Three forest and mountain-rescue services are tendering jointly for a 6-inch long-range FPV quadcopter, ready to fly.
Their pilots cruise over open country to search tracks and slopes, often far from a workshop.

1. Volume is 300 a year. It is a middle-priced product, not a racing machine and not a throwaway.
2. Take-off mass is 750 g with battery and without action camera. It hovers for 12 minutes on about 150 W.
3. It flies on the packs we stock: lithium polymer, 22.2 V, 1.55 Ah, 38 x 43 x 78 mm, XT60 plug.
4. It carries a 150 g action camera on the usual foot: two 3 mm fingers, 3.2 mm apart, with an M5 thumb screw.
5. It uses stock three-blade propellers: 152 mm across, 5 mm bore, hub 7 mm thick. Rotor speed is limited to 28,000 rpm.
6. The pilot's camera is 20 mm wide, and its picture is 80 degrees high and 100 wide. It can be set from level to 30 degrees up. At 20 degrees up, no propeller may show.
7. It takes our digital video transmitter (33.5 x 33.5 x 13 mm, M2 holes on a 25.5 mm square), two SMA antennas, a 2.4 GHz receiver and satellite positioning. All need a free radio path.
8. Ready to fly, without action camera, it fits a vehicle locker of 400 x 400 x 160 mm.
9. Standing on level ground, every turning part is at least 10 mm clear.
10. A 200 N knock on any arm at its motor's axis, upward or sideways, leaves no lasting bend.
11. A motor can be changed in the field with hand tools and no soldering.
12. Use is outdoors in dry weather, 0 to 35 °C, with dust.
13. The maker is a general workshop with machining, sheet work, printing, moulding, casting, plating and electronics assembly, in house or at suppliers. Nobody there may cut carbon fibre, for want of dust extraction.

## Design

**Mass, thrust and knocks**

1. **Loads.** My mass budget is 165 g frame plates, 75 g clamps, posts and screws, 70 g printed parts, 80 g stators, 100 g rotors with propellers, 16 g camera, 100 g electronics and 250 g battery: 856 g, already over the 750 g asked. Hovering takes 0.856 x 9.81 / 4 = 2.1 N a rotor, or 2.5 N with the action camera. I estimate full thrust at 19 N a rotor. Four of those on 1.006 kg give 76 m/s², so the action camera pulls with 11 N. I take a hard landing as 10 g: 100 N on the craft, and 15 N from the action camera.

**Keeping the propellers out of the picture**

2. **Motors hang under the arms.** With motors on top of the same front arms, the discs would lie near deck height, about 10 degrees below the axis of a camera tilted 20 degrees up, well inside the picture. Hung below, they leave it, and their wash meets no arm.
3. **The front pair sits 25 mm lower than the rear.** At the rear pair's height, the front blades would show in the picture's lower corners, about 36 degrees below the camera's axis, and the picture reaches 40. Lowered, they stay about 51 degrees below it.
4. **Motor diagonal 270 mm.** The rotor axes lie 95.5 mm from the centreline, so the discs come to 19.3 mm from it. The camera cage with its dampers' screw heads reaches 18.5 mm. A much shorter diagonal would put blades under the cage; a longer one makes longer, softer arms. Neighbouring discs are 39 mm apart.

**Arms that bend little and block little air**

5. **Plates on edge, with a flat strut.** The front arm is 5 mm thick and 14.6 mm deep near the body. A 200 N upward knock gives 200 x 81 / (5 x 14.6² / 6) = 91 MPa. The same plate laid flat would see 266 MPa, be 8.5 times softer, and shade the propeller with 14.6 mm instead of 5. Sideways, a 5.5 x 3 mm strut makes a triangle with the arm and carries 200 x 101 / 49.7 = 406 N.
6. **7075-T6 aluminium.** Carbon sheet would save about 70 g, but nobody here may cut it. Without counting the strut, a sideways knock gives the rear arm's open span 200 x 77 / (12.1 x 5² / 6) = 306 MPa. 6061 yields near 275 MPa and would stay bent; 7075-T6 yields near 503. The root, thinned by its pocket and reliefs, would see 200 x 97 / 27, about 720 MPa, so it relies on the strut. I cut windows and pockets mostly where covers, decks or clamps hide them.
7. **Roots pressed and clamped.** Each arm has a tenon in both decks, 0.04 mm tight as cut. Its shoulders are 20.04 mm apart in a 20 mm gap, so the deck screws clamp it. The knock puts 200 x 101 / 22.5 = 898 N on each tenon, 200 MPa on its 4.5 mm² end. At the tip, a milled block stands 0.2 mm clear of the motor pad, so the four motor screws clamp arm, pad and motor together.

**Motors that push upward**

8. **Torque.** At 1960 rpm/V the motor gives 4.87 mN m/A. The propeller asks about 39 A at 28,000 rpm, or 0.19 N m; 40 A gives 0.195 N m for seconds and 17 A gives 0.083 N m lasting. Hovering with the camera needs 0.19 x 2.5 / 19 = 0.025 N m. Speed takes 28,000 / 1960 = 14.3 V of the pack's 22.2 before losses, so no gearing is needed.
9. **Thrust path.** I buy wound stators, magnets and 684 bearings, and make base, bell, ring and shaft. Thrust goes from propeller to bell, shaft collar, shim and lower bearing, which rests on a shoulder in the base. An M2 end screw holds the hanging rotor at rest, and an O-ring under its washer preloads both bearings.

**Body, electronics and cooling**

10. **Two decks 20 mm apart.** The two boards with grommets, nuts and screw tips need 17.5 mm. The transmitter lies ahead of them on a lower nose plate, which also takes the front struts.
11. **Air for the speed controller.** I estimate 11 W of loss at 17 A a motor, too much for still air. Air enters at the nose, passes the boards, drops through windows in the bottom plate and leaves at the skid's flanks and aft.
12. **Camera.** It hangs on silicone dampers between two cheeks. Four M2 screws clamp it; an arc slot stops the tilt at 0 and 35 degrees.
13. **Radio outside the metal.** The video antennas rise from the side covers, the receiver's antenna stands in a plastic tail fin, and the positioning module lies on the deck under plastic only.
14. **The battery bay is the landing skid.** The pack needs a bay 46 mm high with its pad, so the bay already reaches below the rotors and separate legs would only add mass. The sole lies 78 mm under the deck's top and the front shafts end at 65.

**Wiring**

- Supply: XT60 at the tail, two 12 AWG leads, with a 1000 µF capacitor at the controller.
- Motors: three 20 AWG leads taped under each arm, through an MR30 plug at the body.
- Coaxial leads run from the transmitter to SMA sockets keyed in the side covers.

**Making, at 300 a year**

- Thirteen frame plates: routed from sheet, tumbled, anodised. A 2 mm cutter leaves round inside corners, so mating corners get reliefs.
- Ten covers and the like, skid included: printed in PETG. This volume would not repay ten moulds.
- Motor blocks: milled. Bases, bells, rings, shafts, nose posts and cross posts: turned. Shafts are hardened and ground at both fits.
- Camera brackets: laser-cut and tapped.
- Boards: etched and placed.
- Bought: propellers, stators, magnets, bearings, deck posts, radio and camera units, plugs, screws.

**Assembly and service**

1. Build and balance the rotors, then the motors. Screw each motor, strut, arm and block together on the bench.
2. Fit boards and posts to the bottom plate, then the skid; the craft now stands on it.
3. Press in the arms; add nose plate and transmitter; plug and tape the leads.
4. Slide on walls and side covers, camera cage and tail housing.
5. Press on the top plate; fit positioning module, spine and cowls; screw down.
6. Fit antennas, propellers and battery.

A motor comes off with its plug, the lead tape and four screws. A bent arm means lifting the top plate and pressing out tenons, which is workshop work.

**Check against the brief**

- Volume: suits these processes. Cost: not costed; whether the price is a middling one must be worked out before release.
- Mass 750 g: missed, about 856 g. The metal frame accounts for about 70 g of the excess. Smaller motors must bring the mass down, since full thrust is nine times the craft's weight; which size still stays cool has to be worked out, and it costs thrust. Would the buyer accept what then remains above 750 g?
- Hover 12 minutes at 150 W: missed. Ideal power is 58 W; at an assumed 37.5% overall, plus 12 W of electronics, that is 167 W. With 90% of 34.4 Wh it lasts 11 minutes, under 9 with the action camera. To be tested. By the same sum a craft of 790 g hovers on 58 x (790 / 856)^1.5 / 0.375 + 12 = 149 W for 12 minutes, so at least 66 g must go, and more if the smaller motors fall short of that 37.5%.
- Stock pack: met, 38 x 43 mm in a 40 x 46 mm bay. Propellers: met, 5 mm shafts with 13.5 mm for the 7 mm hub and 5.8 mm nut. Action camera: met, 3 mm fingers in 3.2 mm slots. Transmitter: met, plate drilled on its 25.5 mm square.
- 28,000 rpm: a flight-controller limit, to be tested.
- Tilt: met, 0 to 35 degrees against 0 to 30. Propellers out of the picture: met, 51 degrees against 40.
- Radio paths: to be tested. The antennas stand outside the metal decks, but the lower half of the receiver's lies about 6 mm behind the battery plug. It must move up the fin, clear of the plug.
- Locker: met, 343 x 343 x 139 mm in 400 x 400 x 160.
- Ground clearance: met, 13 mm at the front shafts, where 10 is asked. A lean of 6.8 degrees brings one down.
- 200 N knock: to be tested. Arms and struts together stay under yield, but each rear strut's single M3 screw holds 406 N across a 3 mm spacer, and the front struts' force crosses such spacers between nose plate and lower deck. Without friction's help the screw bends at 406 x 3 / 2 / 1.34 = 454 MPa, and class 70 stainless yields near 450. The screws through these spacers must become 10.9 steel before the test.
- Motor change: met, with spare motors that come with leads and plug fitted.
- Dry outdoor use: to be tested. The speed controller bears its rated load only briefly in still air, and only the bearings have shields. The boards need lacquer against dust, which isn't in the model yet; heating at 35 °C and flight time at 0 °C have to be measured.
- Other trade-offs: full-thrust bursts of about 125 A exceed the plugs' lasting ratings. The flight controller must therefore hold the rotors to 18,400 rpm (the model still allows 28,000), where a propeller asks 39 x (18,400 / 28,000)² = 17 A, the motors' lasting current, and the pack gives 31 A. That still lifts 4 x 19 x (18,400 / 28,000)² = 33 N, over three times the craft's weight with the action camera. Smaller motors with a lower lasting current need a lower speed limit, by the same sum. Bursts stay barred until heating tests on plugs, motor leads, windings and speed controller, with the smaller motors fitted, have set the time after which the thrust must be cut back. Only the plug's keyed shape guards against reversed battery poles. Hover excites the frame at 155 to 170 Hz; I estimate its lowest mode at 240 Hz, which a climb at 14,400 rpm excites, and the gyro filters must be set on the first sample because aluminium damps little.

The model below still has the heavy motors, and they hold up its release.

design.py (build123d, millimetres) builds the pieces and their assembly, and ends with product, the parts list, where each made piece names the folder of its shop programs. Its other words: bodies: what moves as one, the first standing still; joins: how the copies of a body hold; joints: a tree, each at 0 in the pose drawn; holds_by: the pair that keeps a setting, or hand, or load; stops: copies that meet at the end of a range; cables: drawn only; order: each copy with the way it comes from, and how far; show: about six seconds of the product at work; yearly: how many are made in a year; spec: the ratings, loads, sizes and flows of such a product; drives: what moves each axis; tools: tool points with their payload; balances: it walks, flies, swims or balances. Part 1 of 2:

FILE: design.py
"""Six-inch long-range FPV quadcopter with hanging motors and braced arms on edge."""
import math
from functools import cache

from build123d import *

# x is the craft's left, y aft; heights count from the top of the deck.

# ---- Layout
WHEELBASE = 270
REACH = WHEELBASE / 2
ROOT2 = math.sqrt(2)
LIFT = 78
PLATE, POST, SPACER = 2.5, 20, 3
FLOOR = -PLATE - POST  # top of the bottom plate
BELLY = FLOOR - PLATE
NOSE_FLOOR = BELLY - SPACER
FRONT_SEAT = NOSE_FLOOR - PLATE  # top of the front braces
REAR_SEAT = -PLATE - SPACER  # 25 higher
OUTER_POST, INNER_POST, BRACE_ROOT = (29.7, 19.7), (22.5, 32), (10.5, 72)
POST_D, SLEEVE_BORE, SLEEVE_D = 5, 5.3, 7.8
M3_CLEAR, M2_CLEAR = 3.2, 2.2
INSIDE_R, RELIEF_R, RELIEF_IN = 1.1, 1.05, 0.65  # corners that a 2 mm router cutter leaves
PLAY = 0.1  # across a tenon in its mortise
PINCH, LEAD_IN = 0.02, 0.4  # before anodising, an arm's root is this much oversize at each shoulder and at each end of its tenons

# ---- Decks
DECK_HALF, DECK_EDGE, WAIST = 34, 42.5, 17.5  # half width, bevel square to the arms, apex of the side notch
BELLY_HALF, BELLY_EDGE, BELLY_FRONT, BELLY_REAR = 34.5, 44.5, -35.2, 56
NOSE_TIP, NOSE_SHOULDER = -75.5, -62.8
TAIL_HALF, TAIL_END, TAIL_NOTCH = 16, 77, 69.5
TAIL_SLOT_Y, GROOVE_DEPTH = 61.2, 0.8
STACK = 30.5  # standard board pattern
LEAD_X = 28  # where the motor leads rise through the bottom plate
DECK_RIM, DECK_BAR, DECK_SKIN, NUT_LAND, CUTOUT_R = 2, 4.5, 0.8, 4.3, 2.1  # what the windows and pockets leave, and their corners
BAY_HALF, SPINE_BAY_HALF, SPINE_POCKET = 17.5, 6.3, (2.5, 29)  # half widths of the windows between the arms and under the spine; y and length
SKID_SCREWS, PRESS_NUT_HOLE = [(11, -20.5), (11, 34)], 4.1

# ---- Arms, braces and motor blocks
ARM_T, TIP_DEPTH = 5, 8
TENON_AT, TENON, CLAW, TIP_STEP = 34, 5, 2.5, 1.5
HEEL, TIP_TENON, TIP_TENON_DEPTH = 28, 6, 2.9
ARM_WEB, ROOT_POCKET, ROOT_POCKET_AT, TIP_POCKET, TIP_POCKET_AT = 1.5, (11, 13), 35, (14.5, 4.4), (REACH - 1, 4.2)
BRACE_T, BRACE_W, BRACE_BOSS, BRACE_AIM = 3, 5.5, 4, (5, 6.3)
PAD, PAD_R = 20, 5
BLOCK_H, BLOCK_CROWN, BLOCK_SLOPE = 10.8, 7.5, 49
POCKET_W, POCKET_IN, POCKET_R, POCKET_FLOOR = 6.2, 1.5, 1.7, 3.8
BLOCK_GAP = 0.2  # the block stands clear of the brace, so the motor screws clamp the arm
BLOCK_SLOT = TIP_DEPTH - BLOCK_GAP
MOTOR_CIRCLE = 16  # standard 4 x M3 motor face
MOTOR_PITCH = MOTOR_CIRCLE / ROOT2
NECK, TIP = REACH - PAD / 2, REACH + PAD / 2
FRONT_TOP, FRONT_UNDER = (52, -12.5), (BELLY_EDGE + 0.3, -27)  # where each edge of the taper starts
REAR_TOP, REAR_UNDER = (46, 5), (57, -7.5)
TAPE_AT, TAPE_W, TAPE_T = (66, 99), 10, 0.25

# ---- Motor 2506, 1960 rpm/V; heights from its mounting face
BASE_D, BASE_T, SCALLOP_D, SCALLOP_AT = 21, 3, 9, 11.2
COLLAR_D, TUBE_D, TUBE_END = 12.6, 11, -13.8
BEARING_BORE, BEARING_D, BEARING_W, RACE_D, SHOULDER_D = 4, 9, 4, 5.6, 7.6  # 684
UPPER_BEARING, BEARING_PRESS, JOURNAL_PLAY = -3.6, 0.01, 0.012  # seats N7; the shaft slides in by hand
PRELOAD_CORD, PRELOAD_ROOM, END_WASHER_T = 1, 0.85, 0.5  # an O-ring under the end washer preloads both bearings
SHAFT_END = UPPER_BEARING + PRELOAD_ROOM
STATOR_D, STATOR_H, STATOR_TOP, TEETH, TOOTH_W, COIL_OVER = 25, 6, -6, 12, 2, 1.8
AIR_GAP, MAGNET_T, MAGNET_H, MAGNET_ARC, POLES = 0.2, 0.9, 8, 18, 14
RING_ID = STATOR_D + 2 * (AIR_GAP + MAGNET_T)
RING_OD, RING_H, PRESS = 30, 7.5, 0.02  # the ring's 1.4 of steel carries the magnets' flux at 1.6 T
RING_PRESS = 0.07  # 0.04 is left when the bell is 80 K warmer
BELL_D, BELL_RIM, BELL_BAND, BELL_ROOF, BELL_LEDGE_D = 31, -4.5, -13.8, -14.8, 25.6
COMB_IN, COMB_OUT, COMB_R, COMB_PLAY = 11.5, 14.6, 0.8, 0.3  # pockets in the bell's ledge space the magnets; play in degrees
MAGNET_FOOT = STATOR_TOP - (STATOR_H + MAGNET_H) / 2
BELL_SHOULDER, BELL_NECK, SEAT_D, PROP_SEAT = (13.5, -16.2), (6.5, -17.2), 11.4, -18
WINDOWS, WINDOW_IN, WINDOW_OUT, SPOKE_W, WINDOW_R = 6, 6.6, 12.6, 2.4, 1.3
SHIM_T, SHAFT_D, SHAFT_PROUD, THREAD_FROM, SHAFT_TAP = 0.2, 5, 13.5, -23, 5.4
SHAFT_PRESS = 0.04  # the seat in the bell holds the shaft against the lock nut's drag
FLANGE_D, FLANGE_RIM = 7, 0.6  # the shaft's collar bears the propeller nut's pull on the bell; its back slopes clear of the bearing's shield

# ---- Propeller 6 x 3.2, three blades
HUB_D, HUB_H, HUB_BORE, BLADES, CAMBER, RAKE, TRAILING_T = 13, 7, 5.05, 3, 0.02, 0.033, 0.25
BLADE = [  # radius, leading edge, trailing edge, rise across the chord, thickness; the root flares into the hub
    (3.2, 5.4, -5.5, 2.6, 6), (6, 5.3, -5.6, 3.4, 5.3), (8, 5.3, -5.8, 4.2, 4.2), (11, 5.5, -6.2, 4.9, 3.4), (16, 6.2, -7.2, 5.6, 2.6), (23, 7.4, -8.2, 5.9, 2),
    (31, 8, -7.6, 5.7, 1.6), (40, 8.4, -6, 4.7, 1.3), (50, 8.1, -4.4, 3.3, 1), (60, 7, -3.3, 2.3, 0.8), (68, 5.3, -3, 1.6, 0.65), (73, 3.6, -3, 1.2, 0.55), (76.1, 1.4, -3, 0.8, 0.45)]
ROTORS = {  # arm's bearing, seat, hand seen from above (1 anticlockwise), a blade's bearing
    "front left": (-45, FRONT_SEAT, -1, 36), "front right": (-135, FRONT_SEAT, 1, 12),
    "rear left": (45, REAR_SEAT, 1, 86), "rear right": (135, REAR_SEAT, -1, 90)}

# ---- Camera cage; places are (y, z)
CAGE_HALF, CHEEK_T, CHEEK_TENON = 13.5, 2, (-75, -69.5)
CHEEK_OUT = CAGE_HALF + CHEEK_T
CROSS_POSTS, CROSS_POST_D = [(-111.5, -39.5), (-89, -39.5), (-78.5, -2)], 4
DAMPERS, DAMPER_NECK, DAMPER_D = [(-84.5, -7.5), (-103.5, -33.5)], 4, 6.5
PIVOT, TILT, TILT_MOST = (-88, -15), 20, 35
CAMERA_W, CAMERA_D, LENS_D, LENS_FRONT, BRACKET_T = 20, 14, 19.8, 15, 2.28  # the bracket is stock sheet
DAMPER_SEAT, DAMPER_SQUEEZE = 4.2, 0.5  # a damper's screw squeezes it to this length, and ends inside the bracket, clear of the camera
TILT_SCREW = 6  # the second screw lies under the pivot
TRAY_FLOOR, BUZZER, BUZZER_H = -40, 15, 5
TRAY_Y = (CROSS_POSTS[0][0] + CROSS_POSTS[1][0]) / 2

# ---- Printed covers
WALL, GAP = 1.8, 0.2
COVER_FOOT = FLOOR + GAP  # the covers leave the decks to bear on the arms
RIB_T, FINGER_SLOT, MOUNT_HOLE, MOUNT_NUT, MOUNT_AT = 3, 3.2, 5.3, 8, (-28, 14.3)  # GoPro three-prong mount, M5
SPINE_W = 3 * RIB_T + 2 * FINGER_SLOT
SPINE_NOSE, SPINE_PEAK, SPINE_TAIL, SPINE_END_W, SPINE_STRAIGHT = (-80.6, 6.3), (-27, 21.3), (42.5, 2.4), 13.6, (-58, 22)
FOOT_T, WING_T, COWL_FIN = 3, 2.2, 10.4
GPS, GPS_Y, GPS_LEAD_Y, GPS_LEAD_HOLE = (12, 17, 5), 11.5, 23.5, 6.5  # on the deck, with only the spine's plastic between it and the sky
SIDE_X = 33.8
ANTENNA_SEAT, ANTENNA_BEARING, ANTENNA_RISE, ANTENNA_L = (30, 1.3, -2.5), 42, 49, 77.5
SMA_D, SMA_WALL, SMA_FLATS, SMA_FLANGE, SMA_BOSS = 6.35, 3, 8, 2.5, 6  # SMA bulkhead socket, 1/4-36, with a hexagon flange
BOOM_HALF, BOOM_UNDER, TAIL_FLOOR, FIN_TOP, DIPOLE_Y = 16.5, -12, -10.5, 24, 93.3
KEEL_HALF, CHINE_Z = 9, -9  # the tail cone's lower facets
DIPOLE_D, DIPOLE_SLIT, USB_H = 2.4, 1.4, 9.8
XT60_W, XT60_T, XT60_Y, XT60_TOP, XT60_END, XT60_GRIP, XT60_POLE, MAIN_LEAD_Z = 15.6, 8, 82.3, -4, -22, 7, 3.6, -7.5
EAR_X, EAR_W, EAR_T, EAR_SEAT = 11, 6, 3.5, -1  # the XT60 panel plug's two M2.5 ears
SKID_HALF, SKID_WALL, SKID_R, SKID_REAR, SOLE_REAR, SHELF_T = 22.2, 2.2, 6, 42, 56, 2.6
SKID_ROOF, SKID_SEAT, SOLE_T, PLENUM_L, DUCT_W, DUCT_H, BAY_RAMP = 4.5, 2.5, 2.5, 26, 14, 3.3, 3
HEAD_ROOM = (6.4, 2)  # across and deep, for an M3 button head
STRAP_Z, STRAP_W, STRAP_T, STRAP_GROOVE = -55, 16, 1.5, 0.6

# ---- Electrics
ESC_HALF, ESC_REAR, ESC_R, FC_SIZE, FC_R, BOARD_T, BOARD_HOLE = 25, 28.5, 2, (37, 37), 3.25, 1.6, 4
NUT_H, GROMMET_LIP, GROMMET_SKIRT = 2.4, 1.5, 3
ESC_Z = FLOOR + NUT_H + GROMMET_LIP
FC_Z = ESC_Z + BOARD_T + 2 * GROMMET_SKIRT
PHASE_PADS, SUPPLY_PAD, CAN_PAD = [(22.4, 2.9), (22.4, 8.7), (11.4, 22.4)], (6, 25), (2, 26.8)
PHASE_HOLE, SUPPLY_HOLE, CAN_HOLE = 2, 3.2, 0.9
VTX, VTX_H, VTX_HOLES, VTX_Y = 33.5, 13, 25.5, -52.3
PLUG_X, PLUG_Y, PLUG_W, PLUG_T, PLUG_L, PLUG_SLEEVE, PLUG_PAD = 30.6, 16, 12.3, 5.3, 10, 5.5, 2  # MR30
PLUG_Z = BELLY - PLUG_PAD - PLUG_T / 2
PACK_W, PACK_H, PACK_L, PACK_FRONT, PACK_PAD = 38, 43, 78, -25, 4  # its bay is 40 x 46, with a foam pad under the roof
PACK_TOP, BAY_TOP, SKID_FRONT = SOLE_T + PACK_H - LIFT, BELLY - SKID_ROOF, PACK_FRONT - SKID_WALL
CAN_D, CAN_L, CAN_AT = 10, 20, (0, 30.5, -16)
VTX_PORT, GPS_PORT, USB_PORT, RECEIVER_PORT, BUZZER_PORT = 5, -5.5, 4.5, -6.5, -4.5  # x of the flight controller's sockets
WIRE_D, PHASE_D, MAIN_D = 0.7, 1.65, 4.2  # 30, 20 and 12 AWG
RATED_AMPS, PEAK_AMPS = 17, 40  # in each motor

LOW = (Align.CENTER, Align.CENTER, Align.MIN)
HIGH = (Align.CENTER, Align.CENTER, Align.MAX)


# ---- Shared sketches and places
def rounded(*corners):
    """A polygon whose corners are (x, y) or (x, y, radius)."""
    with BuildSketch() as sketch:
        Polygon(*[c[:2] for c in corners], align=None)
        for x, y, radius in (c for c in corners if len(c) == 3):
            fillet(sketch.vertices().sort_by_distance((x, y, 0))[0], radius)
    return sketch.sketch


def both_sides(*half):
    """The corners of one side, followed by their mirror images."""
    return [*half, *[(-c[0], *c[1:]) for c in reversed(half) if c[0]]]


def pair(x, y):
    return [(x, y), (-x, y)]


def four(x, y):
    return pair(x, y) + pair(x, -y)


def skid_holes():
    return [p for screw in SKID_SCREWS for p in pair(*screw)]


def diagonal(along, across):
    """A plan point, given along and across the rear left arm."""
    return (along - across) / ROOT2, (along + across) / ROOT2


def mortise(length):
    """A slot for an arm's tenon, with relieved corners."""
    with BuildSketch() as sketch:
        Rectangle(length, ARM_T + PLAY)
        with GridLocations(length - 2 * RELIEF_IN, ARM_T + PLAY - 2 * RELIEF_IN, 2, 2):
            Circle(RELIEF_R)
    return sketch.sketch


def reliefs(*corners):
    """Reliefs at inside corners (x, y, and the way to the open side in x and y)."""
    with BuildSketch() as sketch:
        with Locations(*[(x + u * RELIEF_IN, y + v * RELIEF_IN) for x, y, u, v in corners]):
            Circle(RELIEF_R)
    return sketch.sketch


def turned(*profile):
    """A solid of revolution about z from (radius, z) corners."""
    outline = rounded(*profile)
    with BuildPart() as part:
        with BuildSketch(Plane.XZ):
            add(outline)
        revolve(axis=Axis.Z)
    return part.part


def prism(corners, low, high, plane=Plane.XY):
    """A polygon drawn on a plane and extruded from low to high."""
    outline = rounded(*corners)
    with BuildPart() as part:
        with BuildSketch(plane.offset(low)):
            add(outline)
        extrude(amount=high - low)
    return part.part


def facets(*points):
    """A faceted lump over its corner points."""
    with BuildPart() as part:
        ConvexPolyhedron(points)
    return part.part


def other_hand(piece, about=Plane.YZ):
    with BuildPart() as part:
        add(piece)
        mirror(about=about, mode=Mode.REPLACE)
    return part.part


def cutout(*corners):
    """A window or pocket with round corners."""
    return rounded(*[(x, y, CUTOUT_R) for x, y in corners])


def make_top_plate():
    bevel = DECK_EDGE * ROOT2
    outline = rounded(*both_sides(
        (CAGE_HALF - GAP, NOSE_TIP, 3), (CAGE_HALF - GAP, NOSE_SHOULDER, INSIDE_R), (CHEEK_OUT, NOSE_SHOULDER), (CHEEK_OUT, CHEEK_OUT - bevel, 2),
        (DECK_HALF, DECK_HALF - bevel, 2), (DECK_HALF, WAIST - DECK_HALF, 3), (WAIST, 0, 2.5), (DECK_HALF, DECK_HALF - WAIST, 3),
        (DECK_HALF, bevel - DECK_HALF, 2), (12.2, bevel - 12.2, 1), (8, 43.7, 1.7), (5.4, 46.3, 1.7), (TAIL_HALF, 56.9, 2),
        (TAIL_HALF, TAIL_END, 4.5), (TAIL_END - TAIL_NOTCH, TAIL_END, 2), (0, TAIL_NOTCH, INSIDE_R)))
    socket, plug = mortise(TENON - 2 * PINCH), GPS_LEAD_Y - GPS_LEAD_HOLE / 2
    windows = [  # roofed by the spine and the cowls; the last passes the GPS module's plug
        cutout(*both_sides((SPINE_BAY_HALF, -BRACE_ROOT[1]), (SPINE_BAY_HALF, -45))),
        cutout(*both_sides((10.5, -42), (BAY_HALF, -35), (BAY_HALF, -25.5), (7, -15))),
        cutout(*both_sides((13.5, plug), (BAY_HALF, plug + 4), (BAY_HALF, 35), (13.5, 39)))]
    waist = cutout(*both_sides((7.5, -13.5), (16, -22), (23, -15), (30.5, -15), (WAIST - DECK_RIM, 0), (30.5, 15), (23, 15), (17, 21), (14.5, 18.5)))
    with BuildPart() as plate:
        with BuildSketch():
            add(outline)
            add(windows, mode=Mode.SUBTRACT)
            with PolarLocations(TENON_AT, 4, 45):
                add(socket, mode=Mode.SUBTRACT)
            with Locations(*four(*OUTER_POST), *four(*INNER_POST), *four(*BRACE_ROOT)):
                Circle(M3_CLEAR / 2, mode=Mode.SUBTRACT)
            with Locations((0, 53.8)):
                SlotOverall(14.5, 3, rotation=90, mode=Mode.SUBTRACT)
            with Locations(*pair(BRACE_ROOT[0], TAIL_SLOT_Y)):
                RectangleRounded(4.2, 10, 1.6, mode=Mode.SUBTRACT)
        extrude(amount=PLATE)
        with BuildSketch(Plane.XY.offset(PLATE)):  # two grooves beside the spine in each quarter
            for side, way in four(1, 1):
                with Locations((side * 12.8, way * 6.2), (side * 12.6, way * 12.8)):
                    SlotOverall(11, 2.6, rotation=45 * side * way)
        extrude(amount=-GROOVE_DEPTH, mode=Mode.SUBTRACT)
        with BuildSketch():  # a pocket in the underside, deeper between the grooves
            add(waist)
        extrude(amount=PLATE - GROOVE_DEPTH - DECK_SKIN, mode=Mode.SUBTRACT)
        with BuildSketch():
            with Locations((0, SPINE_POCKET[0])):
                RectangleRounded(2 * SPINE_BAY_HALF, SPINE_POCKET[1], CUTOUT_R)
        extrude(amount=PLATE - DECK_SKIN, mode=Mode.SUBTRACT)
    return plate.part


def make_bottom_plate():
    bevel, prong = BELLY_EDGE * ROOT2, VTX / 2 + 0.45
    outline = rounded(*both_sides(
        (prong, BELLY_FRONT, INSIDE_R), (prong, prong - bevel, 0.8), (BELLY_HALF, BELLY_HALF - bevel, 2),
        (BELLY_HALF, bevel - BELLY_HALF, 2), (bevel - BELLY_REAR, BELLY_REAR, 3)))
    socket, ((nut_x, front_nut), (_, rear_nut)) = mortise(TENON - 2 * PINCH), SKID_SCREWS
    apex, stack, nut, bar = DECK_BAR / ROOT2, STACK / 2 - NUT_LAND, nut_x - NUT_LAND, rear_nut + NUT_LAND
    side, stern, slant = BELLY_HALF - DECK_RIM, BELLY_REAR - DECK_RIM, bevel - DECK_RIM * ROOT2
    windows = [  # crossed bars join the arms' roots; the speed controller's air drops between them, and the motor leads rise at the flanks
        *[cutout(*[(s * x, s * y) for x, y in ((apex, 0), (apex + stack, -stack), (side, -stack), (side, stack), (apex + stack, stack))]) for s in (1, -1)],
        cutout(*both_sides((0, -apex), (10.5, -apex - 10.5), (nut, front_nut + 3), (nut, SKID_FRONT + 1))),
        cutout(*both_sides((0, apex), (stack, apex + stack), (stack, 17.5), (BAY_HALF, 24), (BAY_HALF, rear_nut - NUT_LAND))),
        cutout(*both_sides((slant - bar, bar), (slant - stern, stern)))]
    with BuildPart() as plate:
        with BuildSketch():
            add(outline)
            add(windows, mode=Mode.SUBTRACT)
            with PolarLocations(TENON_AT, 4, 45):
                add(socket, mode=Mode.SUBTRACT)
            with Locations(*four(*OUTER_POST), *four(*INNER_POST), *four(STACK / 2, STACK / 2)):
                Circle(M3_CLEAR / 2, mode=Mode.SUBTRACT)
            with Locations(*skid_holes()):
                Circle(PRESS_NUT_HOLE / 2, mode=Mode.SUBTRACT)
        extrude(amount=PLATE)
    return plate.part


def make_nose_plate():
    notch, (ear_x, ear_y) = CAGE_HALF - PLAY / 2, INNER_POST
    front, back = CHEEK_TENON[0] - PLAY / 2, CHEEK_TENON[1] + PLAY / 2
    outline = rounded(*both_sides(
        (CHEEK_OUT, -78.6, 1.5), (CHEEK_OUT, front), (notch, front), (notch, back), (CHEEK_OUT + 0.5, back), (CHEEK_OUT + 0.5, -43, 4),
        (ear_x + 5.2, -ear_y + 0.2, 3.5), (ear_x, -ear_y + 5.4, 3.5), (CHEEK_OUT, -34, 4)))
    corners = reliefs(*[(side * notch, y, side, way) for side in (1, -1) for y, way in ((front, 1), (back, -1))])
    window = cutout(*both_sides((4, -73.5), (9.5, -64.5), (9.5, -37.5)))  # air for the video transmitter
    with BuildPart() as plate:
        with BuildSketch():
            add(outline)
            add([window, corners], mode=Mode.SUBTRACT)
            with Locations(*pair(ear_x, -ear_y), *pair(BRACE_ROOT[0], -BRACE_ROOT[1])):
                Circle(M3_CLEAR / 2, mode=Mode.SUBTRACT)
            with Locations((0, VTX_Y)):
                with GridLocations(VTX_HOLES, VTX_HOLES, 2, 2):
                    Circle(M2_CLEAR / 2, mode=Mode.SUBTRACT)
        extrude(amount=PLATE)
    return plate.part


def arm(seat, lower_root, upper_root):
    """An arm lying flat: x from the craft's centre outward, y its height. Its tenons are pressed into both decks, which clamp it between its shoulders."""
    heel, toe, low, high = TENON_AT - TENON / 2, TENON_AT + TENON / 2, FLOOR - PINCH, PINCH - PLATE
    near, far, claw, lip = REACH - TIP_TENON / 2, REACH + TIP_TENON / 2, TIP - CLAW, DECK_EDGE + GAP
    under, top = seat - TIP_TENON_DEPTH, seat + TIP_DEPTH

    def tenon(start, end, root, tip):
        across, along = math.copysign(LEAD_IN, end - start), math.copysign(LEAD_IN, tip - root)
        return [(start, root), (start, tip - along), (start + across, tip), (end - across, tip), (end, tip - along), (end, root)]

    outline = rounded(
        (HEEL, low), *tenon(heel, toe, low, BELLY), *lower_root, (NECK, seat), *tenon(near, far, seat, under),
        *tenon(claw, TIP, seat, under)[:3], (TIP, under), (TIP, top - TIP_STEP), (claw, top - TIP_STEP, INSIDE_R), (claw, top), (NECK, top), *upper_root,
        (lip, 0), (lip, high), *tenon(toe, heel, high, 0), (HEEL, high))
    inside = [(near, seat, -1, -1), (far, seat, 1, -1), (claw, seat, -1, -1), (lip, high, -1, 1)]
    corners = reliefs(*inside, *([(FRONT_UNDER[0], low, -1, -1)] if seat == FRONT_SEAT else []))
    with BuildPart() as part:
        with BuildSketch():
            add(outline)
            add(corners, mode=Mode.SUBTRACT)
            with Locations(*[(x, z) for x in (heel - RELIEF_R, toe + RELIEF_R) for z in (low, high)]):  # these reliefs leave the tenons whole
                Circle(RELIEF_R, mode=Mode.SUBTRACT)
        extrude(amount=ARM_T / 2, both=True)
        with BuildSketch(Plane.XY.offset(ARM_T / 2)):  # pockets in one flank, inside the body and inside the motor block
            with Locations((ROOT_POCKET_AT, FLOOR + POST / 2)):
                RectangleRounded(*ROOT_POCKET, CUTOUT_R)
            with Locations((TIP_POCKET_AT[0], seat + TIP_POCKET_AT[1])):
                RectangleRounded(*TIP_POCKET, CUTOUT_R)
        extrude(amount=ARM_WEB - ARM_T, mode=Mode.SUBTRACT)
    return part.part


def make_front_arm():
    return arm(FRONT_SEAT, [(FRONT_UNDER[0], FLOOR - PINCH), FRONT_UNDER], [(*FRONT_TOP, 5), (45.3, -2.5), (45.3, 0)])


def make_rear_arm():
    return arm(REAR_SEAT, [(BELLY_EDGE + 1.5, FLOOR - PINCH, 2), (*REAR_UNDER, 5)], [(*REAR_TOP, 1.5)])


def make_brace():
    """The motor pad with its flat strut; x runs along the arm. It is turned over for the other side."""
    dx, dy = BRACE_ROOT[0] - REACH / ROOT2, BRACE_ROOT[1] - REACH / ROOT2
    root = Vector((dx + dy) / ROOT2, (dy - dx) / ROOT2)
    run, socket, notch = Vector(BRACE_AIM) - root, mortise(TIP_TENON + PLAY), mortise(2 * (CLAW + PLAY))
    with BuildPart() as brace:
        with BuildSketch() as plan:
            RectangleRounded(PAD, PAD, PAD_R)
            with Locations(root + run / 2):
                Rectangle(run.length, BRACE_W, rotation=math.degrees(math.atan2(run.Y, run.X)))
            fillet(plan.vertices().sort_by_distance((-8, 9, 0))[0], 2)
            with Locations(root):
                Circle(BRACE_BOSS)
                Circle(M3_CLEAR / 2, mode=Mode.SUBTRACT)
            fillet([v for v in plan.vertices() if abs((Vector(v) - root).length - BRACE_BOSS) < 1e-4 and (Vector(v) - root).dot(run.normalized()) > 2 and abs((Vector(v) - root).cross(run.normalized()).length - BRACE_W / 2) < 1e-4], 3)
            add(socket, mode=Mode.SUBTRACT)
            with Locations((PAD / 2, 0)):
                add(notch, mode=Mode.SUBTRACT)
            with PolarLocations(MOTOR_CIRCLE / 2, 4, 45):
                Circle(M3_CLEAR / 2, mode=Mode.SUBTRACT)
        extrude(amount=BRACE_T / 2, both=True)
    return brace.part


def make_cheek():
    """Lying flat: x is the craft's y, y its height."""
    front, back = CHEEK_TENON
    step = NOSE_SHOULDER - 0.6
    outline = rounded(
        (-116.5, -39, 2), (-114, -42.9, 2), (-86.3, -42.9, 2), (-79.2, NOSE_FLOOR, INSIDE_R), (front, NOSE_FLOOR), (front, FRONT_SEAT), (back, FRONT_SEAT),
        (back, -13, 1.5), (-47.5, -13, 1.5), (-47.5, -PLATE), (step, -PLATE), (step, -0.8), (-69.5, 5.8, 4), (-99.7, -2.5, 6))
    window = rounded((-94.5, -11.5, 2), (-103.3, -29.7, 2.5), (-86, -29.7, 2), (-77.8, -11.5, 2))
    corners = reliefs((front, NOSE_FLOOR, -1, -1), (step, -PLATE, 1, 1))
    with BuildPart() as cheek:
        with BuildSketch():
            add(outline)
            add([window, corners], mode=Mode.SUBTRACT)
            with Locations((-97.6, -36.7), (-92.6, -36.2)):
                SlotOverall(7.5, 2.8, rotation=68, mode=Mode.SUBTRACT)
            with Locations(*CROSS_POSTS):
                Circle(M2_CLEAR / 2, mode=Mode.SUBTRACT)
            with Locations(*DAMPERS):
                Circle(DAMPER_NECK / 2, mode=Mode.SUBTRACT)
        extrude(amount=CHEEK_T / 2, both=True)
    return cheek.part


# ---- Machined pieces
def block_pocket():
    """The room round one motor screw's head."""
    centre, half = MOTOR_PITCH / 2, POCKET_W / 2
    with BuildSketch() as pocket:
        with Locations((centre, POCKET_IN)):
            Rectangle(POCKET_W, centre - POCKET_IN, align=(Align.CENTER, Align.MIN))
        fillet(pocket.vertices().group_by(Axis.Y)[0], POCKET_R)
        with Locations((centre, centre)):
            Circle(half)
    return pocket.sketch


def make_motor_block():
    """A saddle that clamps the arm's tip on the brace; x runs along the arm."""
    eave = BLOCK_H - (PAD - BLOCK_CROWN) / 2 * math.tan(math.radians(BLOCK_SLOPE))
    roof = prism(both_sides((PAD / 2, 0), (PAD / 2, eave), (BLOCK_CROWN / 2, BLOCK_H)), -PAD, PAD, Plane.YZ)
    half, pocket = (ARM_T + PLAY) / 2, block_pocket()
    slot = prism(both_sides((half + LEAD_IN, 0), (half, LEAD_IN), (half, BLOCK_SLOT)), -PAD, PAD, Plane.YZ)
    with BuildPart() as block:
        with BuildSketch():
            RectangleRounded(PAD, PAD, PAD_R)
            with PolarLocations(MOTOR_CIRCLE / 2, 4, 45):
                Circle(M3_CLEAR / 2, mode=Mode.SUBTRACT)
        extrude(amount=BLOCK_H)
        add(roof, mode=Mode.INTERSECT)
        with BuildSketch(Plane.XY.offset(POCKET_FLOOR)):
            add(pocket)
            mirror(about=Plane.YZ)
            mirror(about=Plane.XZ)
        extrude(amount=BLOCK_H, mode=Mode.SUBTRACT)
        add(slot, mode=Mode.SUBTRACT)
    return block.part


def make_motor_base():
    seat, shoulder, lower = (BEARING_D - BEARING_PRESS) / 2, SHOULDER_D / 2, TUBE_END + BEARING_W
    blank = turned(
        (seat + 0.3, 0), (BASE_D / 2, 0), (BASE_D / 2, -BASE_T), (COLLAR_D / 2, -BASE_T), (COLLAR_D / 2, STATOR_TOP), (TUBE_D / 2 - 0.01, STATOR_TOP),
        (TUBE_D / 2 - 0.01, TUBE_END + 0.2), (TUBE_D / 2 - 0.21, TUBE_END), (seat + 0.3, TUBE_END), (seat, TUBE_END + 0.3), (seat, lower), (shoulder, lower),
        (shoulder, UPPER_BEARING - BEARING_W), (seat, UPPER_BEARING - BEARING_W), (seat, -0.3))
    with BuildPart() as base:
        add(blank)
        with BuildSketch():
            with PolarLocations(SCALLOP_AT, 4):
                Circle(SCALLOP_D / 2)
            with PolarLocations(MOTOR_CIRCLE / 2, 4, 45):
                Circle(1.5)  # M3
        extrude(amount=-BASE_T, mode=Mode.SUBTRACT)
    return base.part


def bell_windows():
    with BuildSketch() as windows:
        Circle(WINDOW_OUT)
        Circle(WINDOW_IN, mode=Mode.SUBTRACT)
        with PolarLocations(WINDOW_OUT, WINDOWS):
            Rectangle(2 * WINDOW_OUT, SPOKE_W, mode=Mode.SUBTRACT)
        fillet(windows.vertices(), WINDOW_R)
    return windows.sketch


def magnet_pocket():
    """One gap of the comb that takes the magnets' ends."""
    spread = math.tan(math.radians(MAGNET_ARC + COMB_PLAY) / 2)
    return rounded((COMB_IN, -COMB_IN * spread), (COMB_OUT, -COMB_OUT * spread, COMB_R), (COMB_OUT, COMB_OUT * spread, COMB_R), (COMB_IN, COMB_IN * spread))


def make_bell():
    ledge, windows, pocket = BELL_RIM - RING_H, bell_windows(), magnet_pocket()
    blank = turned(
        (SHAFT_D / 2, PROP_SEAT), (SEAT_D / 2, PROP_SEAT), BELL_NECK, BELL_SHOULDER, (BELL_D / 2, BELL_BAND), (BELL_D / 2, BELL_RIM), (RING_OD / 2, BELL_RIM),
        (RING_OD / 2, ledge), (BELL_LEDGE_D / 2, ledge), (BELL_LEDGE_D / 2, BELL_ROOF), (SHAFT_D / 2, BELL_ROOF))
    with BuildPart() as bell:
        add(blank)
        extrude(windows, amount=PROP_SEAT, mode=Mode.SUBTRACT)
        with BuildSketch(Plane.XY.offset(MAGNET_FOOT)):
            with PolarLocations(0, POLES):
                add(pocket)
        extrude(amount=ledge - MAGNET_FOOT, mode=Mode.SUBTRACT)
    return bell.part


def make_flux_ring():
    inner, outer, end = RING_ID / 2, (RING_OD + RING_PRESS) / 2, BELL_RIM - RING_H
    return turned((inner, BELL_RIM), (inner, end), (outer - 0.3, end), (outer, end + 0.3), (outer, BELL_RIM))


def make_shaft():
    journal, seat, stud, collar, tip = (BEARING_BORE - JOURNAL_PLAY) / 2, (SHAFT_D + SHAFT_PRESS) / 2, SHAFT_D / 2, TUBE_END - SHIM_T, PROP_SEAT - SHAFT_PROUD
    return turned(  # tapped M2 at the top, M5 for the propeller nut
        (0, tip), (stud - 0.5, tip), (stud, tip + 0.5), (stud, PROP_SEAT), (seat, PROP_SEAT + 0.3), (seat, BELL_ROOF), (FLANGE_D / 2, BELL_ROOF), (FLANGE_D / 2, BELL_ROOF + FLANGE_RIM),
        (RACE_D / 2, collar), (journal, collar), (journal, SHAFT_END - 0.3), (journal - 0.3, SHAFT_END), (1, SHAFT_END), (1, SHAFT_END - SHAFT_TAP),
        (0.8, SHAFT_END - SHAFT_TAP), (0.8, SHAFT_END - SHAFT_TAP - 1), (0, SHAFT_END - SHAFT_TAP - 1.5))


NOSE_POST_L, NOSE_POST_TAP, CROSS_POST_TAP = -PLATE - NOSE_FLOOR, 7, 5.4


def tapped_post(d, length, thread, core, depth):
    """A round post along z, tapped at both ends."""
    with BuildPart() as post:
        Cylinder(d / 2, length, align=LOW)
        chamfer(post.edges().filter_by(GeomType.CIRCLE), 0.2)
        with Locations(Location((0, 0, length)), Location((0, 0, 0), (180, 0, 0))):
            Cylinder(thread / 2, depth, align=HIGH, mode=Mode.SUBTRACT)
            Cylinder(core / 2, depth + thread / 2, align=HIGH, mode=Mode.SUBTRACT)
    return post.part


def make_nose_post():
    return tapped_post(POST_D, NOSE_POST_L, 3, 2.5, NOSE_POST_TAP)


def make_cross_post():
    return tapped_post(CROSS_POST_D, 2 * CAGE_HALF, 2, 1.6, CROSS_POST_TAP)


BRACKET_TAPS = [(y - PIVOT[0], z - PIVOT[1]) for y, z in DAMPERS]


def make_camera_bracket():
    """Lying flat about the camera's pivot: x is the craft's y, y its height."""
    outline = rounded((7.5, 11.5, 4), (-9, 11.5, 8), (-21.5, -22.5, 3.5), (-11.5, -22.5, 4), (7.5, -2, 6))
    window = rounded((-8.5, 5, 1), (-15, -14.5, 1), (-6, -10.5, 1))
    slack = math.degrees((M2_CLEAR - 2) / 2 / TILT_SCREW)
    with BuildPart() as bracket:
        with BuildSketch():
            add(outline)
            add(window, mode=Mode.SUBTRACT)
            Circle(M2_CLEAR / 2, mode=Mode.SUBTRACT)
            SlotArc(Edge.make_circle(TILT_SCREW, start_angle=270 - TILT_MOST + slack, end_angle=270 - slack), M2_CLEAR, mode=Mode.SUBTRACT)  # its ends limit the tilt
            with Locations(*BRACKET_TAPS):
                Circle(1, mode=Mode.SUBTRACT)  # M2
        extrude(amount=BRACKET_T / 2, both=True)
    return bracket.part


# ---- Propellers, bought
def aerofoil_point(row, share, side):
    """A point of a blade section, from the leading edge (0) to the trailing edge (1), on its upper (1) or lower (-1) face."""
    radius, lead, trail, rise, thick = row
    middle = rise * (0.5 - share) + CAMBER * (lead - trail) * (4 * share * (1 - share) - 0.5) + RAKE * (radius - 10)
    depth = 2.6 * (thick - TRAILING_T / 3) * math.sqrt(share) * (1 - share) + TRAILING_T * share
    return Vector(radius, lead + (trail - lead) * share, middle + side * depth / 2)


def blade_section(row):
    """One curve from the trailing edge round the nose and back."""
    steps = [k / 5 for k in range(-5, 6)]
    points = [aerofoil_point(row, step**2, math.copysign(1, step)) for step in steps]
    return Face(Wire([Edge.make_spline(points, parameters=steps), Edge.make_line(points[-1], points[0])]))


@cache
def make_propeller_ccw():
    sections = [blade_section(row) for row in BLADE]
    with BuildPart() as blade:
        loft(sections)
    with BuildPart() as propeller:
        Cylinder(HUB_D / 2, HUB_H, rotation=(0, 0, 60))
        with PolarLocations(0, BLADES):
            add(blade.part)
        Cylinder(HUB_BORE / 2, HUB_H, mode=Mode.SUBTRACT)
    return propeller.part


def make_propeller_cw():
    return other_hand(make_propeller_ccw(), Plane.XZ)


# ---- Printed covers, about the centre of the deck's top
def make_spine():
    """Three ribs that take an action camera's foot, with the nose foot and the rear wings; the GPS module lies under its rear slope."""
    half, end, (x, y), (front, rear) = SPINE_W / 2, SPINE_END_W / 2, INNER_POST, SPINE_STRAIGHT
    ridge = prism([(SPINE_NOSE[0], 0), (SPINE_TAIL[0], 0), SPINE_TAIL, (*SPINE_PEAK, 8), SPINE_NOSE], -half, half, Plane.YZ)
    plan = prism(both_sides((end, SPINE_NOSE[0]), (half, front), (half, rear), (end, SPINE_TAIL[0])), 0, SPINE_PEAK[1])
    foot = prism(both_sides((end + 1.6, SPINE_NOSE[0]), (CAGE_HALF - GAP, -76.5), (CAGE_HALF - GAP, -68.2), (end, -66.6)), 0, FOOT_T)
    wings = prism(both_sides((end, end + 5), (x + 5, y + 0.5, 3.5), (16.5, SPINE_TAIL[0], 2)), 0, WING_T)
    swell = facets(*[(s * a, b, c) for s in (1, -1) for a, b, c in ((end, 12, WING_T), (end, 14.5, 4.4), (end, 33, 4.4), (end, 41.5, WING_T), (18, 23.2, WING_T), (18, 38, WING_T))])
    fall = math.atan2(SPINE_PEAK[1] - SPINE_TAIL[1], SPINE_TAIL[0] - SPINE_PEAK[0])
    slope = Plane((0, *SPINE_TAIL), (1, 0, 0), (0, math.sin(fall), math.cos(fall)))
    boss = rounded(*both_sides((2.6, -3.3), (5.6, -8.3), (3.4, -13.5), (3.6, -18.5, 1.5), (1.6, -21, 1.5)))
    start, ceiling = GPS_Y - GPS[1] / 2 - GAP, GPS[2] + 0.3
    slot = rounded((SPINE_NOSE[0], FOOT_T), (start - 5, FOOT_T), (start - 1.5, ceiling + 1.2), (rear, ceiling + 1.2), (rear, 30), (SPINE_NOSE[0], 30))
    with BuildPart() as spine:
        add(ridge)
        add(plan, mode=Mode.INTERSECT)
        add([foot, wings, swell])
        with BuildSketch(Plane.YZ.offset(RIB_T / 2), Plane.YZ.offset(-RIB_T / 2 - FINGER_SLOT)):
            add(slot)
        extrude(amount=FINGER_SLOT, mode=Mode.SUBTRACT)
        with BuildSketch(slope):
            add(boss)
        extrude(amount=2)
        with BuildSketch(slope.offset(2)):  # a ring of three slots, and a round recess
            with Locations((0, -8.5)):
                Circle(3.6)
                Circle(2.5, mode=Mode.SUBTRACT)
                with PolarLocations(3, 3, 90):
                    Rectangle(2, 1.4, mode=Mode.SUBTRACT)
            with Locations((0, -17.4)):
                Circle(1.7)
        extrude(amount=-1.8, mode=Mode.SUBTRACT)
        with Locations((0, start)):
            Box(GPS[0] + 2 * GAP, GPS_LEAD_Y + GPS_LEAD_HOLE / 2 - start, ceiling, align=(Align.CENTER, Align.MIN, Align.MIN), mode=Mode.SUBTRACT)
        with Locations(*pair(x, y), *pair(BRACE_ROOT[0], -BRACE_ROOT[1])):
            Cylinder(1.7, FOOT_T, align=LOW, mode=Mode.SUBTRACT)
        with Locations(Plane.YZ * Pos(*MOUNT_AT)):
            Cylinder(MOUNT_HOLE / 2, SPINE_W, mode=Mode.SUBTRACT)
    return spine.part


@cache
def cowl():
    """The left cowl without its opening at the camera mount."""
    inner, bevel, (x, y) = SPINE_W / 2 + 0.1, DECK_EDGE * ROOT2, INNER_POST
    wing = prism([(inner, CHEEK_OUT - bevel), (CHEEK_OUT, CHEEK_OUT - bevel), (27.7, 27.7 - bevel, 1.5), (COWL_FIN, -14.3), (inner, -14.3)], 0, FOOT_T)
    flank = facets(
        (inner, -66.2, 0), (12, -66.2, 0), (CHEEK_OUT, -61.5, 0), (CHEEK_OUT, -27, 0), (inner, -18, 0), (COWL_FIN, -18, 0), (inner, -66.2, 5), (12, -66.2, 5),
        (15.2, -61.5, 4), (inner, -62.5, 10.3), (13, -62.3, 10.3), (inner, -50, 13), (11.5, -50, 13), (15, -27, FOOT_T), (inner, -18, FOOT_T), (COWL_FIN, -18, FOOT_T))
    rear = [(a, b, c) for b, c in ((-33, 0), (-31, 19.8), (-21.8, 16.8), (-14.3, 4.7), (-14.3, 0)) for a in (inner, COWL_FIN)]
    fin = facets(*rear, *[(a, SPINE_STRAIGHT[0], c) for c in (0, 11.2) for a in (inner, inner + 1)])
    with BuildPart() as part:
        add([wing, flank, fin])
        with Locations((x, -y)):
            Cylinder(1.7, FOOT_T, align=LOW, mode=Mode.SUBTRACT)
    return part.part


def make_cowl_left():
    """Open round the shoulder of the action camera's thumb screw."""
    blank = cowl()
    with BuildPart() as part:
        add(blank)
        with Locations(Plane.YZ * Pos(*MOUNT_AT)):
            Cylinder(4.8, 30, mode=Mode.SUBTRACT)
    return part.part


def make_cowl_right():
    """Its notch keeps the mount's nut from turning."""
    blank = other_hand(cowl())
    with BuildPart() as part:
        add(blank)
        with BuildSketch(Plane.YZ):
            with Locations(MOUNT_AT):
                RegularPolygon((MOUNT_NUT + PLAY) / 2, 6, major_radius=False, rotation=30)
                Rectangle(MOUNT_NUT + PLAY, MOUNT_NUT, align=(Align.CENTER, Align.MIN))
        extrude(amount=-CHEEK_OUT, mode=Mode.SUBTRACT)
    return part.part


@cache
def make_front_wall_left():
    """Square to its arm, which runs along x; a sleeve slides over the deck post."""
    inner, near = DECK_EDGE + GAP, -ARM_T / 2 - GAP
    outer, (along, across) = inner + WALL, diagonal(INNER_POST[0], -INNER_POST[1])

    def panel(clear):
        """The wall up to where it comes within clear of the craft's middle."""
        return [(inner, near), (outer, near), (outer, clear * ROOT2 - inner - 1), (inner + 1, clear * ROOT2 - inner - 1), (inner, clear * ROOT2 - inner)]

    low, high = panel(VTX / 2 + 0.45), panel(CHEEK_OUT + GAP)
    wall = prism(low, COVER_FOOT, FOOT_T)
    lip = facets(*[(a, b, z) for a, b in high for z in (-12, FOOT_T)], *[(a, b, -14.5) for a, b in low])
    with BuildPart() as part:
        add([wall, lip])
        with BuildSketch(Plane.XY.offset(COVER_FOOT)):
            with Locations((along, across)):
                Circle(SLEEVE_D / 2)
                Rectangle(inner - along + 0.5, SLEEVE_D - 1, align=(Align.MIN, Align.CENTER))
                Circle(SLEEVE_BORE / 2, mode=Mode.SUBTRACT)
        extrude(amount=POST - GAP)
    return part.part


def make_front_wall_right():
    return other_hand(make_front_wall_left(), Plane.XZ)


def antenna_plane(side=1):
    """z runs up the antenna from its socket's seat."""
    turn, rise = math.radians(ANTENNA_BEARING), math.radians(ANTENNA_RISE)
    x, y, z = ANTENNA_SEAT
    return Plane((side * x, y, z), (-side * math.sin(turn), math.cos(turn), 0), (side * math.cos(rise) * math.cos(turn), math.cos(rise) * math.sin(turn), math.sin(rise)))


@cache
def make_side_cover_left():
    """Closes the flank between two arms, and carries an antenna socket and a tube for a whip."""
    inner, beside, top = 25.6, (ARM_T / 2 + GAP) * ROOT2, -PLATE
    shell = prism([(inner, beside - inner), (SIDE_X - 1, beside + 1 - SIDE_X), (SIDE_X, beside + 2 - SIDE_X), (SIDE_X, SIDE_X - beside - 2), (SIDE_X - 1, SIDE_X - beside - 1), (inner, inner - beside)], COVER_FOOT, top)
    scallop = facets(*[(a, s * b, c) for s in (1, -1) for a, b, c in ((27.5, 10, top), (SIDE_X, 16.8, top), (SIDE_X, 19.5, FLOOR + 1.5), (40, 23.5, top), (40, 26, FLOOR + 1.5))])
    room = prism([(15, FLOOR), (SIDE_X - 1.5, FLOOR), (26.2, top - WALL), (15, top - WALL)], -12, 12, Plane.XZ)
    roof = prism([(inner + 1, -11.5), (inner + 1, 11.5), (WAIST, 2), (WAIST, -2)], top - WALL, top)
    wedge = prism([(WAIST + 1, 0, 1.5), (27.3, -8.8), (27.3, 8.8)], top, 0.5)
    with BuildPart() as cover:
        add(shell)
        add(scallop, mode=Mode.SUBTRACT)
        with Locations((30.6, -7.1, 0.6)):
            Cylinder(3, 12, align=HIGH)
            with Locations((0, 0, -12)):
                Cone(0.5, 3, 4, align=HIGH)
        add(room, mode=Mode.SUBTRACT)
        add([roof, wedge])
        with Locations(antenna_plane()):
            Cylinder(SMA_BOSS, 7, align=HIGH)
            Cylinder(SMA_BOSS, 12, align=LOW, mode=Mode.SUBTRACT)
            Cylinder(3.25, 10, align=HIGH, mode=Mode.SUBTRACT)
        with BuildSketch(antenna_plane().offset(-SMA_WALL)):  # keeps the socket from turning
            RegularPolygon(SMA_FLATS / 2 + 0.15, 6, major_radius=False)
        extrude(amount=-20, mode=Mode.SUBTRACT)
        with Locations((30.6, -7.1, 0.6)):
            Cylinder(1.6, 7, align=HIGH, mode=Mode.SUBTRACT)
        with Locations(*[(OUTER_POST[0], s * OUTER_POST[1], FLOOR) for s in (1, -1)]):
            Cylinder(SLEEVE_BORE / 2, POST, align=LOW, mode=Mode.SUBTRACT)
    return cover.part


def make_side_cover_right():
    return other_hand(make_side_cover_left())


REAR_WALL_OUT, REAR_WALL_END = 43.4, 55

def rear_wall():
    """Stands between the decks on two posts, and cradles the capacitor."""
    outer, inner, beside = REAR_WALL_OUT, REAR_WALL_OUT - WALL, ARM_T / 2 + GAP
    half = [(inner * ROOT2 - REAR_WALL_END + WALL, REAR_WALL_END - WALL), diagonal(inner, beside), diagonal(outer, beside), (outer * ROOT2 - REAR_WALL_END, REAR_WALL_END)]
    wall = prism(both_sides(*half), COVER_FOOT, -PLATE)
    seam = prism([diagonal(r, across) for r, across in ((outer - 0.5, beside), (outer, beside), (outer, 19), (outer - 0.5, 19))], -13.2, -12.2)
    seams = [seam, other_hand(seam)]
    with BuildPart() as part:
        add(wall)
        add(seams, mode=Mode.SUBTRACT)
        with Locations(*[(x, y, COVER_FOOT) for x, y in pair(*INNER_POST)]):
            Cylinder(SLEEVE_D / 2, POST - GAP, align=LOW)
            Cylinder(SLEEVE_BORE / 2, POST, align=LOW, mode=Mode.SUBTRACT)
        with Locations((0, REAR_WALL_END - 1, COVER_FOOT)):
            Box(CAN_D + 3.6, 8, CAN_AT[2] - COVER_FOOT, align=(Align.CENTER, Align.MAX, Align.MIN))
        with Locations(Location(CAN_AT, (-90, 0, 0))):
            Cylinder(CAN_D / 2 + 0.15, CAN_L + 1.5, align=LOW, mode=Mode.SUBTRACT)
    return part.part


def make_tail_housing():
    """The rear wall, the boom that it carries under the deck's tail, the battery plug's seat and the receiver antenna's fin."""
    top, bevel, floor, block = -PLATE, (REAR_WALL_OUT + GAP) * ROOT2, TAIL_FLOOR, TAIL_END + 1
    wall, front, root = rear_wall(), REAR_WALL_END - WALL / 2, (REAR_WALL_OUT - WALL / 2) * ROOT2
    boom = prism(both_sides((root - front, front), (BOOM_HALF, root - BOOM_HALF), (BOOM_HALF, block)), BOOM_UNDER, top)
    room = prism(both_sides((9.5, 45), (9.5, bevel - 9.5), (BOOM_HALF - WALL, bevel - 9.5), (BOOM_HALF - WALL, 66.2), (4.8, 66.2), (4.8, TAIL_NOTCH)), floor, top)
    chine = prism([(KEEL_HALF, BOOM_UNDER), (BOOM_HALF, BOOM_UNDER), (BOOM_HALF, CHINE_Z)], -block, -BRACE_ROOT[1], Plane.XZ)
    chines = [chine, other_hand(chine)]
    cone = facets(*[(s * x, y, z) for s in (1, -1) for x, y, z in ((BOOM_HALF, block, top), (BOOM_HALF, block, CHINE_Z), (KEEL_HALF, block, BOOM_UNDER), (13, 82, 0), (12, block, 0), (3.6, 98, 0), (3.6, 98, -8.5), (10.4, 88, -10))])
    key = prism(both_sides((0, TAIL_NOTCH + 0.9), (block - TAIL_NOTCH - 0.9, block)), top, 0)
    ear = facets((0.4, TAIL_NOTCH + 1.3, 0), (6.6, TAIL_END + 0.4, 0), (10, 80.5, 0), (10, 82, 0), (0.4, 82, 0), (10, 80.7, 6.8), (10, 82, 6.8), (0.4, 80.7, 4.6), (0.4, 82, 4.6))
    fin = facets(*[(s * x, y, z) for s in (1, -1) for x, y, z in ((4, 82, 0), (5.5, 88, 0), (3.6, 98, 0), (2.2, 88, FIN_TOP), (4.3, 91.5, FIN_TOP), (4.3, 94, FIN_TOP), (2.2, 97, FIN_TOP))])
    ears, wide = [ear, other_hand(ear)], XT60_POLE + MAIN_D / 2 + 0.3
    channel = prism(both_sides((4.8, 64), (4.8, TAIL_NOTCH), (wide, block), (wide, XT60_Y)), BOOM_UNDER, XT60_TOP)
    slit = prism([(TAIL_NOTCH, BOOM_UNDER), (99, BOOM_UNDER), (99, 6.7), (DIPOLE_Y, 6.7), (DIPOLE_Y, -2), (TAIL_NOTCH, -2)], -DIPOLE_SLIT / 2, DIPOLE_SLIT / 2, Plane.YZ)
    with BuildPart() as tail:
        add([wall, boom, cone, key, *ears, fin])
        with Locations(*[(x, y, XT60_TOP - EAR_T) for x, y in pair(EAR_X, XT60_Y)]):  # bosses for the battery plug's screws
            Cylinder(4.5, 9.5, align=LOW)
            Cylinder(1.4, 9.5, align=LOW, mode=Mode.SUBTRACT)
        with Locations(*[(x, y, EAR_SEAT) for x, y in pair(EAR_X, XT60_Y)]):
            Cylinder(2.7, 10, align=LOW, mode=Mode.SUBTRACT)
        add(room, mode=Mode.SUBTRACT)
        add([channel, slit], mode=Mode.SUBTRACT)  # open below, so plug and antenna go in with their leads on
        with Locations((BRACE_ROOT[0], TAIL_SLOT_Y, floor)):  # brings the USB socket flush with the deck
            Box(8.6, 10, -USB_H - floor, align=LOW)
        with BuildSketch(Plane.XY.offset(REAR_SEAT)):  # the braces' roots
            with Locations(BRACE_ROOT):
                Circle(BRACE_BOSS + GAP)
                Rectangle(10, BRACE_W + 1.5, rotation=20, align=(Align.MIN, Align.CENTER))
                Rectangle(10, 5.7, align=(Align.MIN, Align.MIN))
            mirror(about=Plane.YZ)
        extrude(amount=BOOM_UNDER, mode=Mode.SUBTRACT)
        add(chines, mode=Mode.SUBTRACT)  # the cone's lower facets run forward into the braces' notches
        with Locations(*pair(*BRACE_ROOT)):
            Cylinder(3.1, -REAR_SEAT, align=HIGH, mode=Mode.SUBTRACT)
        with Locations(*[(x, y, top) for x, y in pair(BOOM_HALF, 70.5)]):  # a notch in each flank, under the deck
            Box(2.6, 8, 2, align=HIGH, mode=Mode.SUBTRACT)
        with BuildSketch(Plane.XY.offset(XT60_TOP)):
            with Locations((0, XT60_Y)):
                Rectangle(XT60_W + 2 * GAP, XT60_T + 2 * GAP)
                SlotCenterToCenter(2 * EAR_X, EAR_W + 2 * GAP)
        extrude(amount=-12, mode=Mode.SUBTRACT)
        with Locations((0, DIPOLE_Y, FIN_TOP)):
            Cylinder((DIPOLE_D + PLAY) / 2, 40, align=HIGH, mode=Mode.SUBTRACT)
            Cylinder(2.6, 3, align=HIGH, mode=Mode.SUBTRACT)
        with Locations(Location((0, 85, 13), (-14, 0, 0))):  # the groove up the fin's front
            Box(1.6, 3, 24, mode=Mode.SUBTRACT)
    return tail.part


def make_chin_tray():
    width, under = 2 * (CAGE_HALF - 0.1), CROSS_POSTS[0][1] - 3.2
    with BuildPart() as tray:
        with BuildSketch(Plane.YZ):
            with Locations(*CROSS_POSTS[:2]):
                Circle(3.2)
            with Locations((TRAY_Y, under)):
                Rectangle(CROSS_POSTS[1][0] - CROSS_POSTS[0][0], TRAY_FLOOR - under, align=(Align.CENTER, Align.MIN))
            with Locations(*CROSS_POSTS[:2]):
                Circle(CROSS_POST_D / 2 + 0.15, mode=Mode.SUBTRACT)
        extrude(amount=width / 2, both=True)
    return tray.part


def make_skid():
    """The battery's bay and landing skid, with a shelf on each side under the motor plugs."""
    shelf_top, bay, sole, groove = PLUG_Z - PLUG_T / 2 - GAP, SKID_HALF - SKID_WALL, SOLE_T - LIFT, SKID_HALF - STRAP_GROOVE
    mouth = prism([(SKID_REAR, BELLY), (SKID_REAR, STRAP_Z - STRAP_W / 2 - 2), (SOLE_REAR - 2, sole), (SOLE_REAR, sole), (SOLE_REAR, BELLY)], -SKID_HALF, SKID_HALF, Plane.YZ)
    lead_in = facets(*[(s * (bay + more), y, z) for s in (1, -1) for y, more in ((SKID_REAR - BAY_RAMP, 0), (SKID_REAR, 0.6)) for z in (BAY_TOP + 2 * more, STRAP_Z - STRAP_W / 2 - 2)])
    waist = rounded(*both_sides((groove, SKID_FRONT + STRAP_GROOVE, SKID_R - STRAP_GROOVE), (groove, SOLE_REAR)))
    with BuildPart() as skid:
        with Locations((0, SKID_FRONT, BELLY)):
            Box(2 * SKID_HALF, SOLE_REAR - SKID_FRONT, LIFT + BELLY, align=(Align.CENTER, Align.MIN, Align.MAX))
        fillet(skid.edges().filter_by(lambda e: e.center().Z < BELLY - 1 and e.center().Y < SKID_REAR), SKID_R)
        with BuildSketch(Plane.XY.offset(shelf_top)):
            RectangleRounded(76, 35, 2)
        extrude(amount=-SHELF_T)
        with Locations((0, PACK_FRONT, BAY_TOP)):
            pocket = Box(2 * bay, 2 * PACK_L, BAY_TOP - sole, align=(Align.CENTER, Align.MIN, Align.MAX), mode=Mode.PRIVATE)
        add(pocket.fillet(SKID_R - SKID_WALL, pocket.edges().filter_by(lambda e: e.center().Z < BAY_TOP - 1 and e.center().Y < PACK_L)), mode=Mode.SUBTRACT)
        add([mouth, lead_in], mode=Mode.SUBTRACT)
        with BuildSketch(Plane.XY.offset(STRAP_Z)):  # the strap's groove
            Rectangle(2 * SOLE_REAR, 2 * SOLE_REAR)
            add(waist, mode=Mode.SUBTRACT)
        extrude(amount=STRAP_W / 2 + 0.5, both=True, mode=Mode.SUBTRACT)
        with BuildSketch(Plane.XY.offset(BELLY)):  # air from the nose passes the boards, drops through the vents and leaves at both flanks and aft
            Rectangle(2 * SKID_HALF, PLENUM_L)
            Rectangle(DUCT_W, SKID_REAR, align=(Align.CENTER, Align.MIN))
        extrude(amount=-DUCT_H, mode=Mode.SUBTRACT)
        with Locations((0, SKID_REAR, BELLY)):  # the duct's floor ends square, where the bay's lead-in begins
            Box(DUCT_W, 2 * BAY_RAMP, SKID_ROOF, align=HIGH, mode=Mode.SUBTRACT)
        with Locations(*[(x, y, BELLY) for x, y in skid_holes()]):  # the screws go in through the sole and lie sunk in the roof
            Cylinder(1.7, SKID_ROOF, align=HIGH, mode=Mode.SUBTRACT)
            with Locations((0, 0, -SKID_SEAT)):
                Cylinder(3.1, LIFT, align=HIGH, mode=Mode.SUBTRACT)
        with BuildSketch(Plane.XY.offset(BELLY)):  # recesses for the screw heads under the bottom plate; four of them open square into the air way
            with Locations(*pair(STACK / 2, 0)):
                SlotCenterToCenter(STACK, HEAD_ROOM[0], rotation=90)
            with Locations(*pair(*INNER_POST)):
                Circle(HEAD_ROOM[0] / 2)
        extrude(amount=-HEAD_ROOM[1], mode=Mode.SUBTRACT)
    return skid.part


# ---- Circuit boards
def board(outline):
    with BuildPart() as part:
        with BuildSketch():
            add(outline)
            with GridLocations(STACK, STACK, 2, 2):
                Circle(BOARD_HOLE / 2, mode=Mode.SUBTRACT)
        extrude(amount=BOARD_T)
    return part.part


def make_speed_controller():
    """Its corners are cut off clear of the arms' heels."""
    bevel = (HEEL - 1) * ROOT2
    corners = both_sides((bevel - ESC_HALF, -ESC_HALF), (ESC_HALF, ESC_HALF - bevel), (ESC_HALF, bevel - ESC_HALF), (bevel - ESC_REAR, ESC_REAR))
    blank = board(rounded(*[(x, y, ESC_R) for x, y in corners]))
    with BuildPart() as part:
        add(blank)
        for places, d in (([p for pad in PHASE_PADS for p in four(*pad)], PHASE_HOLE), (pair(*SUPPLY_PAD), SUPPLY_HOLE), (pair(*CAN_PAD), CAN_HOLE)):
            with Locations(*places):
                Hole(d / 2)
    return part.part


def make_flight_controller():
    return board(RectangleRounded(*FC_SIZE, FC_R))


# ---- Bought parts
def ring(bore, outside, low, high):
    return turned((bore / 2, low), (outside / 2, low), (outside / 2, high), (bore / 2, high))


def block(x, y, z, radius=0):
    """A box from its sizes along x and y and its (low, high) heights."""
    with BuildPart() as part:
        with Locations((0, 0, z[0])):
            Box(x, y, z[1] - z[0], align=LOW)
        if radius:
            fillet(part.edges().filter_by(Axis.Z), radius)
    return part.part


def socket_screw(head, d, length, key, depth):
    body = turned((0, -length), (d / 2 - 0.25, -length), (d / 2, 0.25 - length), (d / 2, 0), *head)
    with BuildPart() as screw:
        add(body)
        with BuildSketch(Plane.XY.offset(head[-1][1])):
            RegularPolygon(key / 2, 6, major_radius=False)
        extrude(amount=-depth, mode=Mode.SUBTRACT)
    return screw.part


def make_button_screw(length):  # ISO 7380 M3
    return socket_screw([(2.85, 0), (2.85, 0.3), (2.3, 1.3, 1.5), (1.3, 1.65), (0, 1.65)], 3, length, 2, 1.1)


def make_cap_screw(length, d=2, head=3.8, key=1.5):  # ISO 4762
    return socket_screw([(head / 2, 0), (head / 2, d - 0.2), (head / 2 - 0.2, d), (0, d)], d, length, key, 1.2)


def hexagon(flats, bore, low, high, *rings):
    """A hexagon with chamfered corners, and the rings that belong to it."""
    corner = flats / math.sqrt(3) + 0.05
    bevel = turned((bore / 2, low), (flats / 2 - 0.05, low), (corner, low + 0.3), (corner, high - 0.3), (flats / 2 - 0.05, high), (bore / 2, high))
    with BuildPart() as nut:
        with BuildSketch(Plane.XY.offset(low)):
            RegularPolygon(flats / 2, 6, major_radius=False)
        extrude(amount=high - low)
        add(bevel, mode=Mode.INTERSECT)
        if rings:
            add(rings)
    return nut.part


def make_nut():  # ISO 4032 M3
    return hexagon(5.5, 3, 0, NUT_H)


def make_lock_nut():  # ISO 10511 M3
    return hexagon(5.5, 3, 0, NUT_H, turned((1.5, NUT_H), (2.6, NUT_H), (2.6, 3.5), (2.2, 4), (1.5, 4)))


def make_press_nut():  # M3, its knurl drawn plain
    knurl = (PRESS_NUT_HOLE + 0.06) / 2
    return turned((1.5, -2.4), (knurl - 0.2, -2.4), (knurl, -2.1), (knurl, 0), (2.75, 0), (2.75, 1), (1.5, 1))
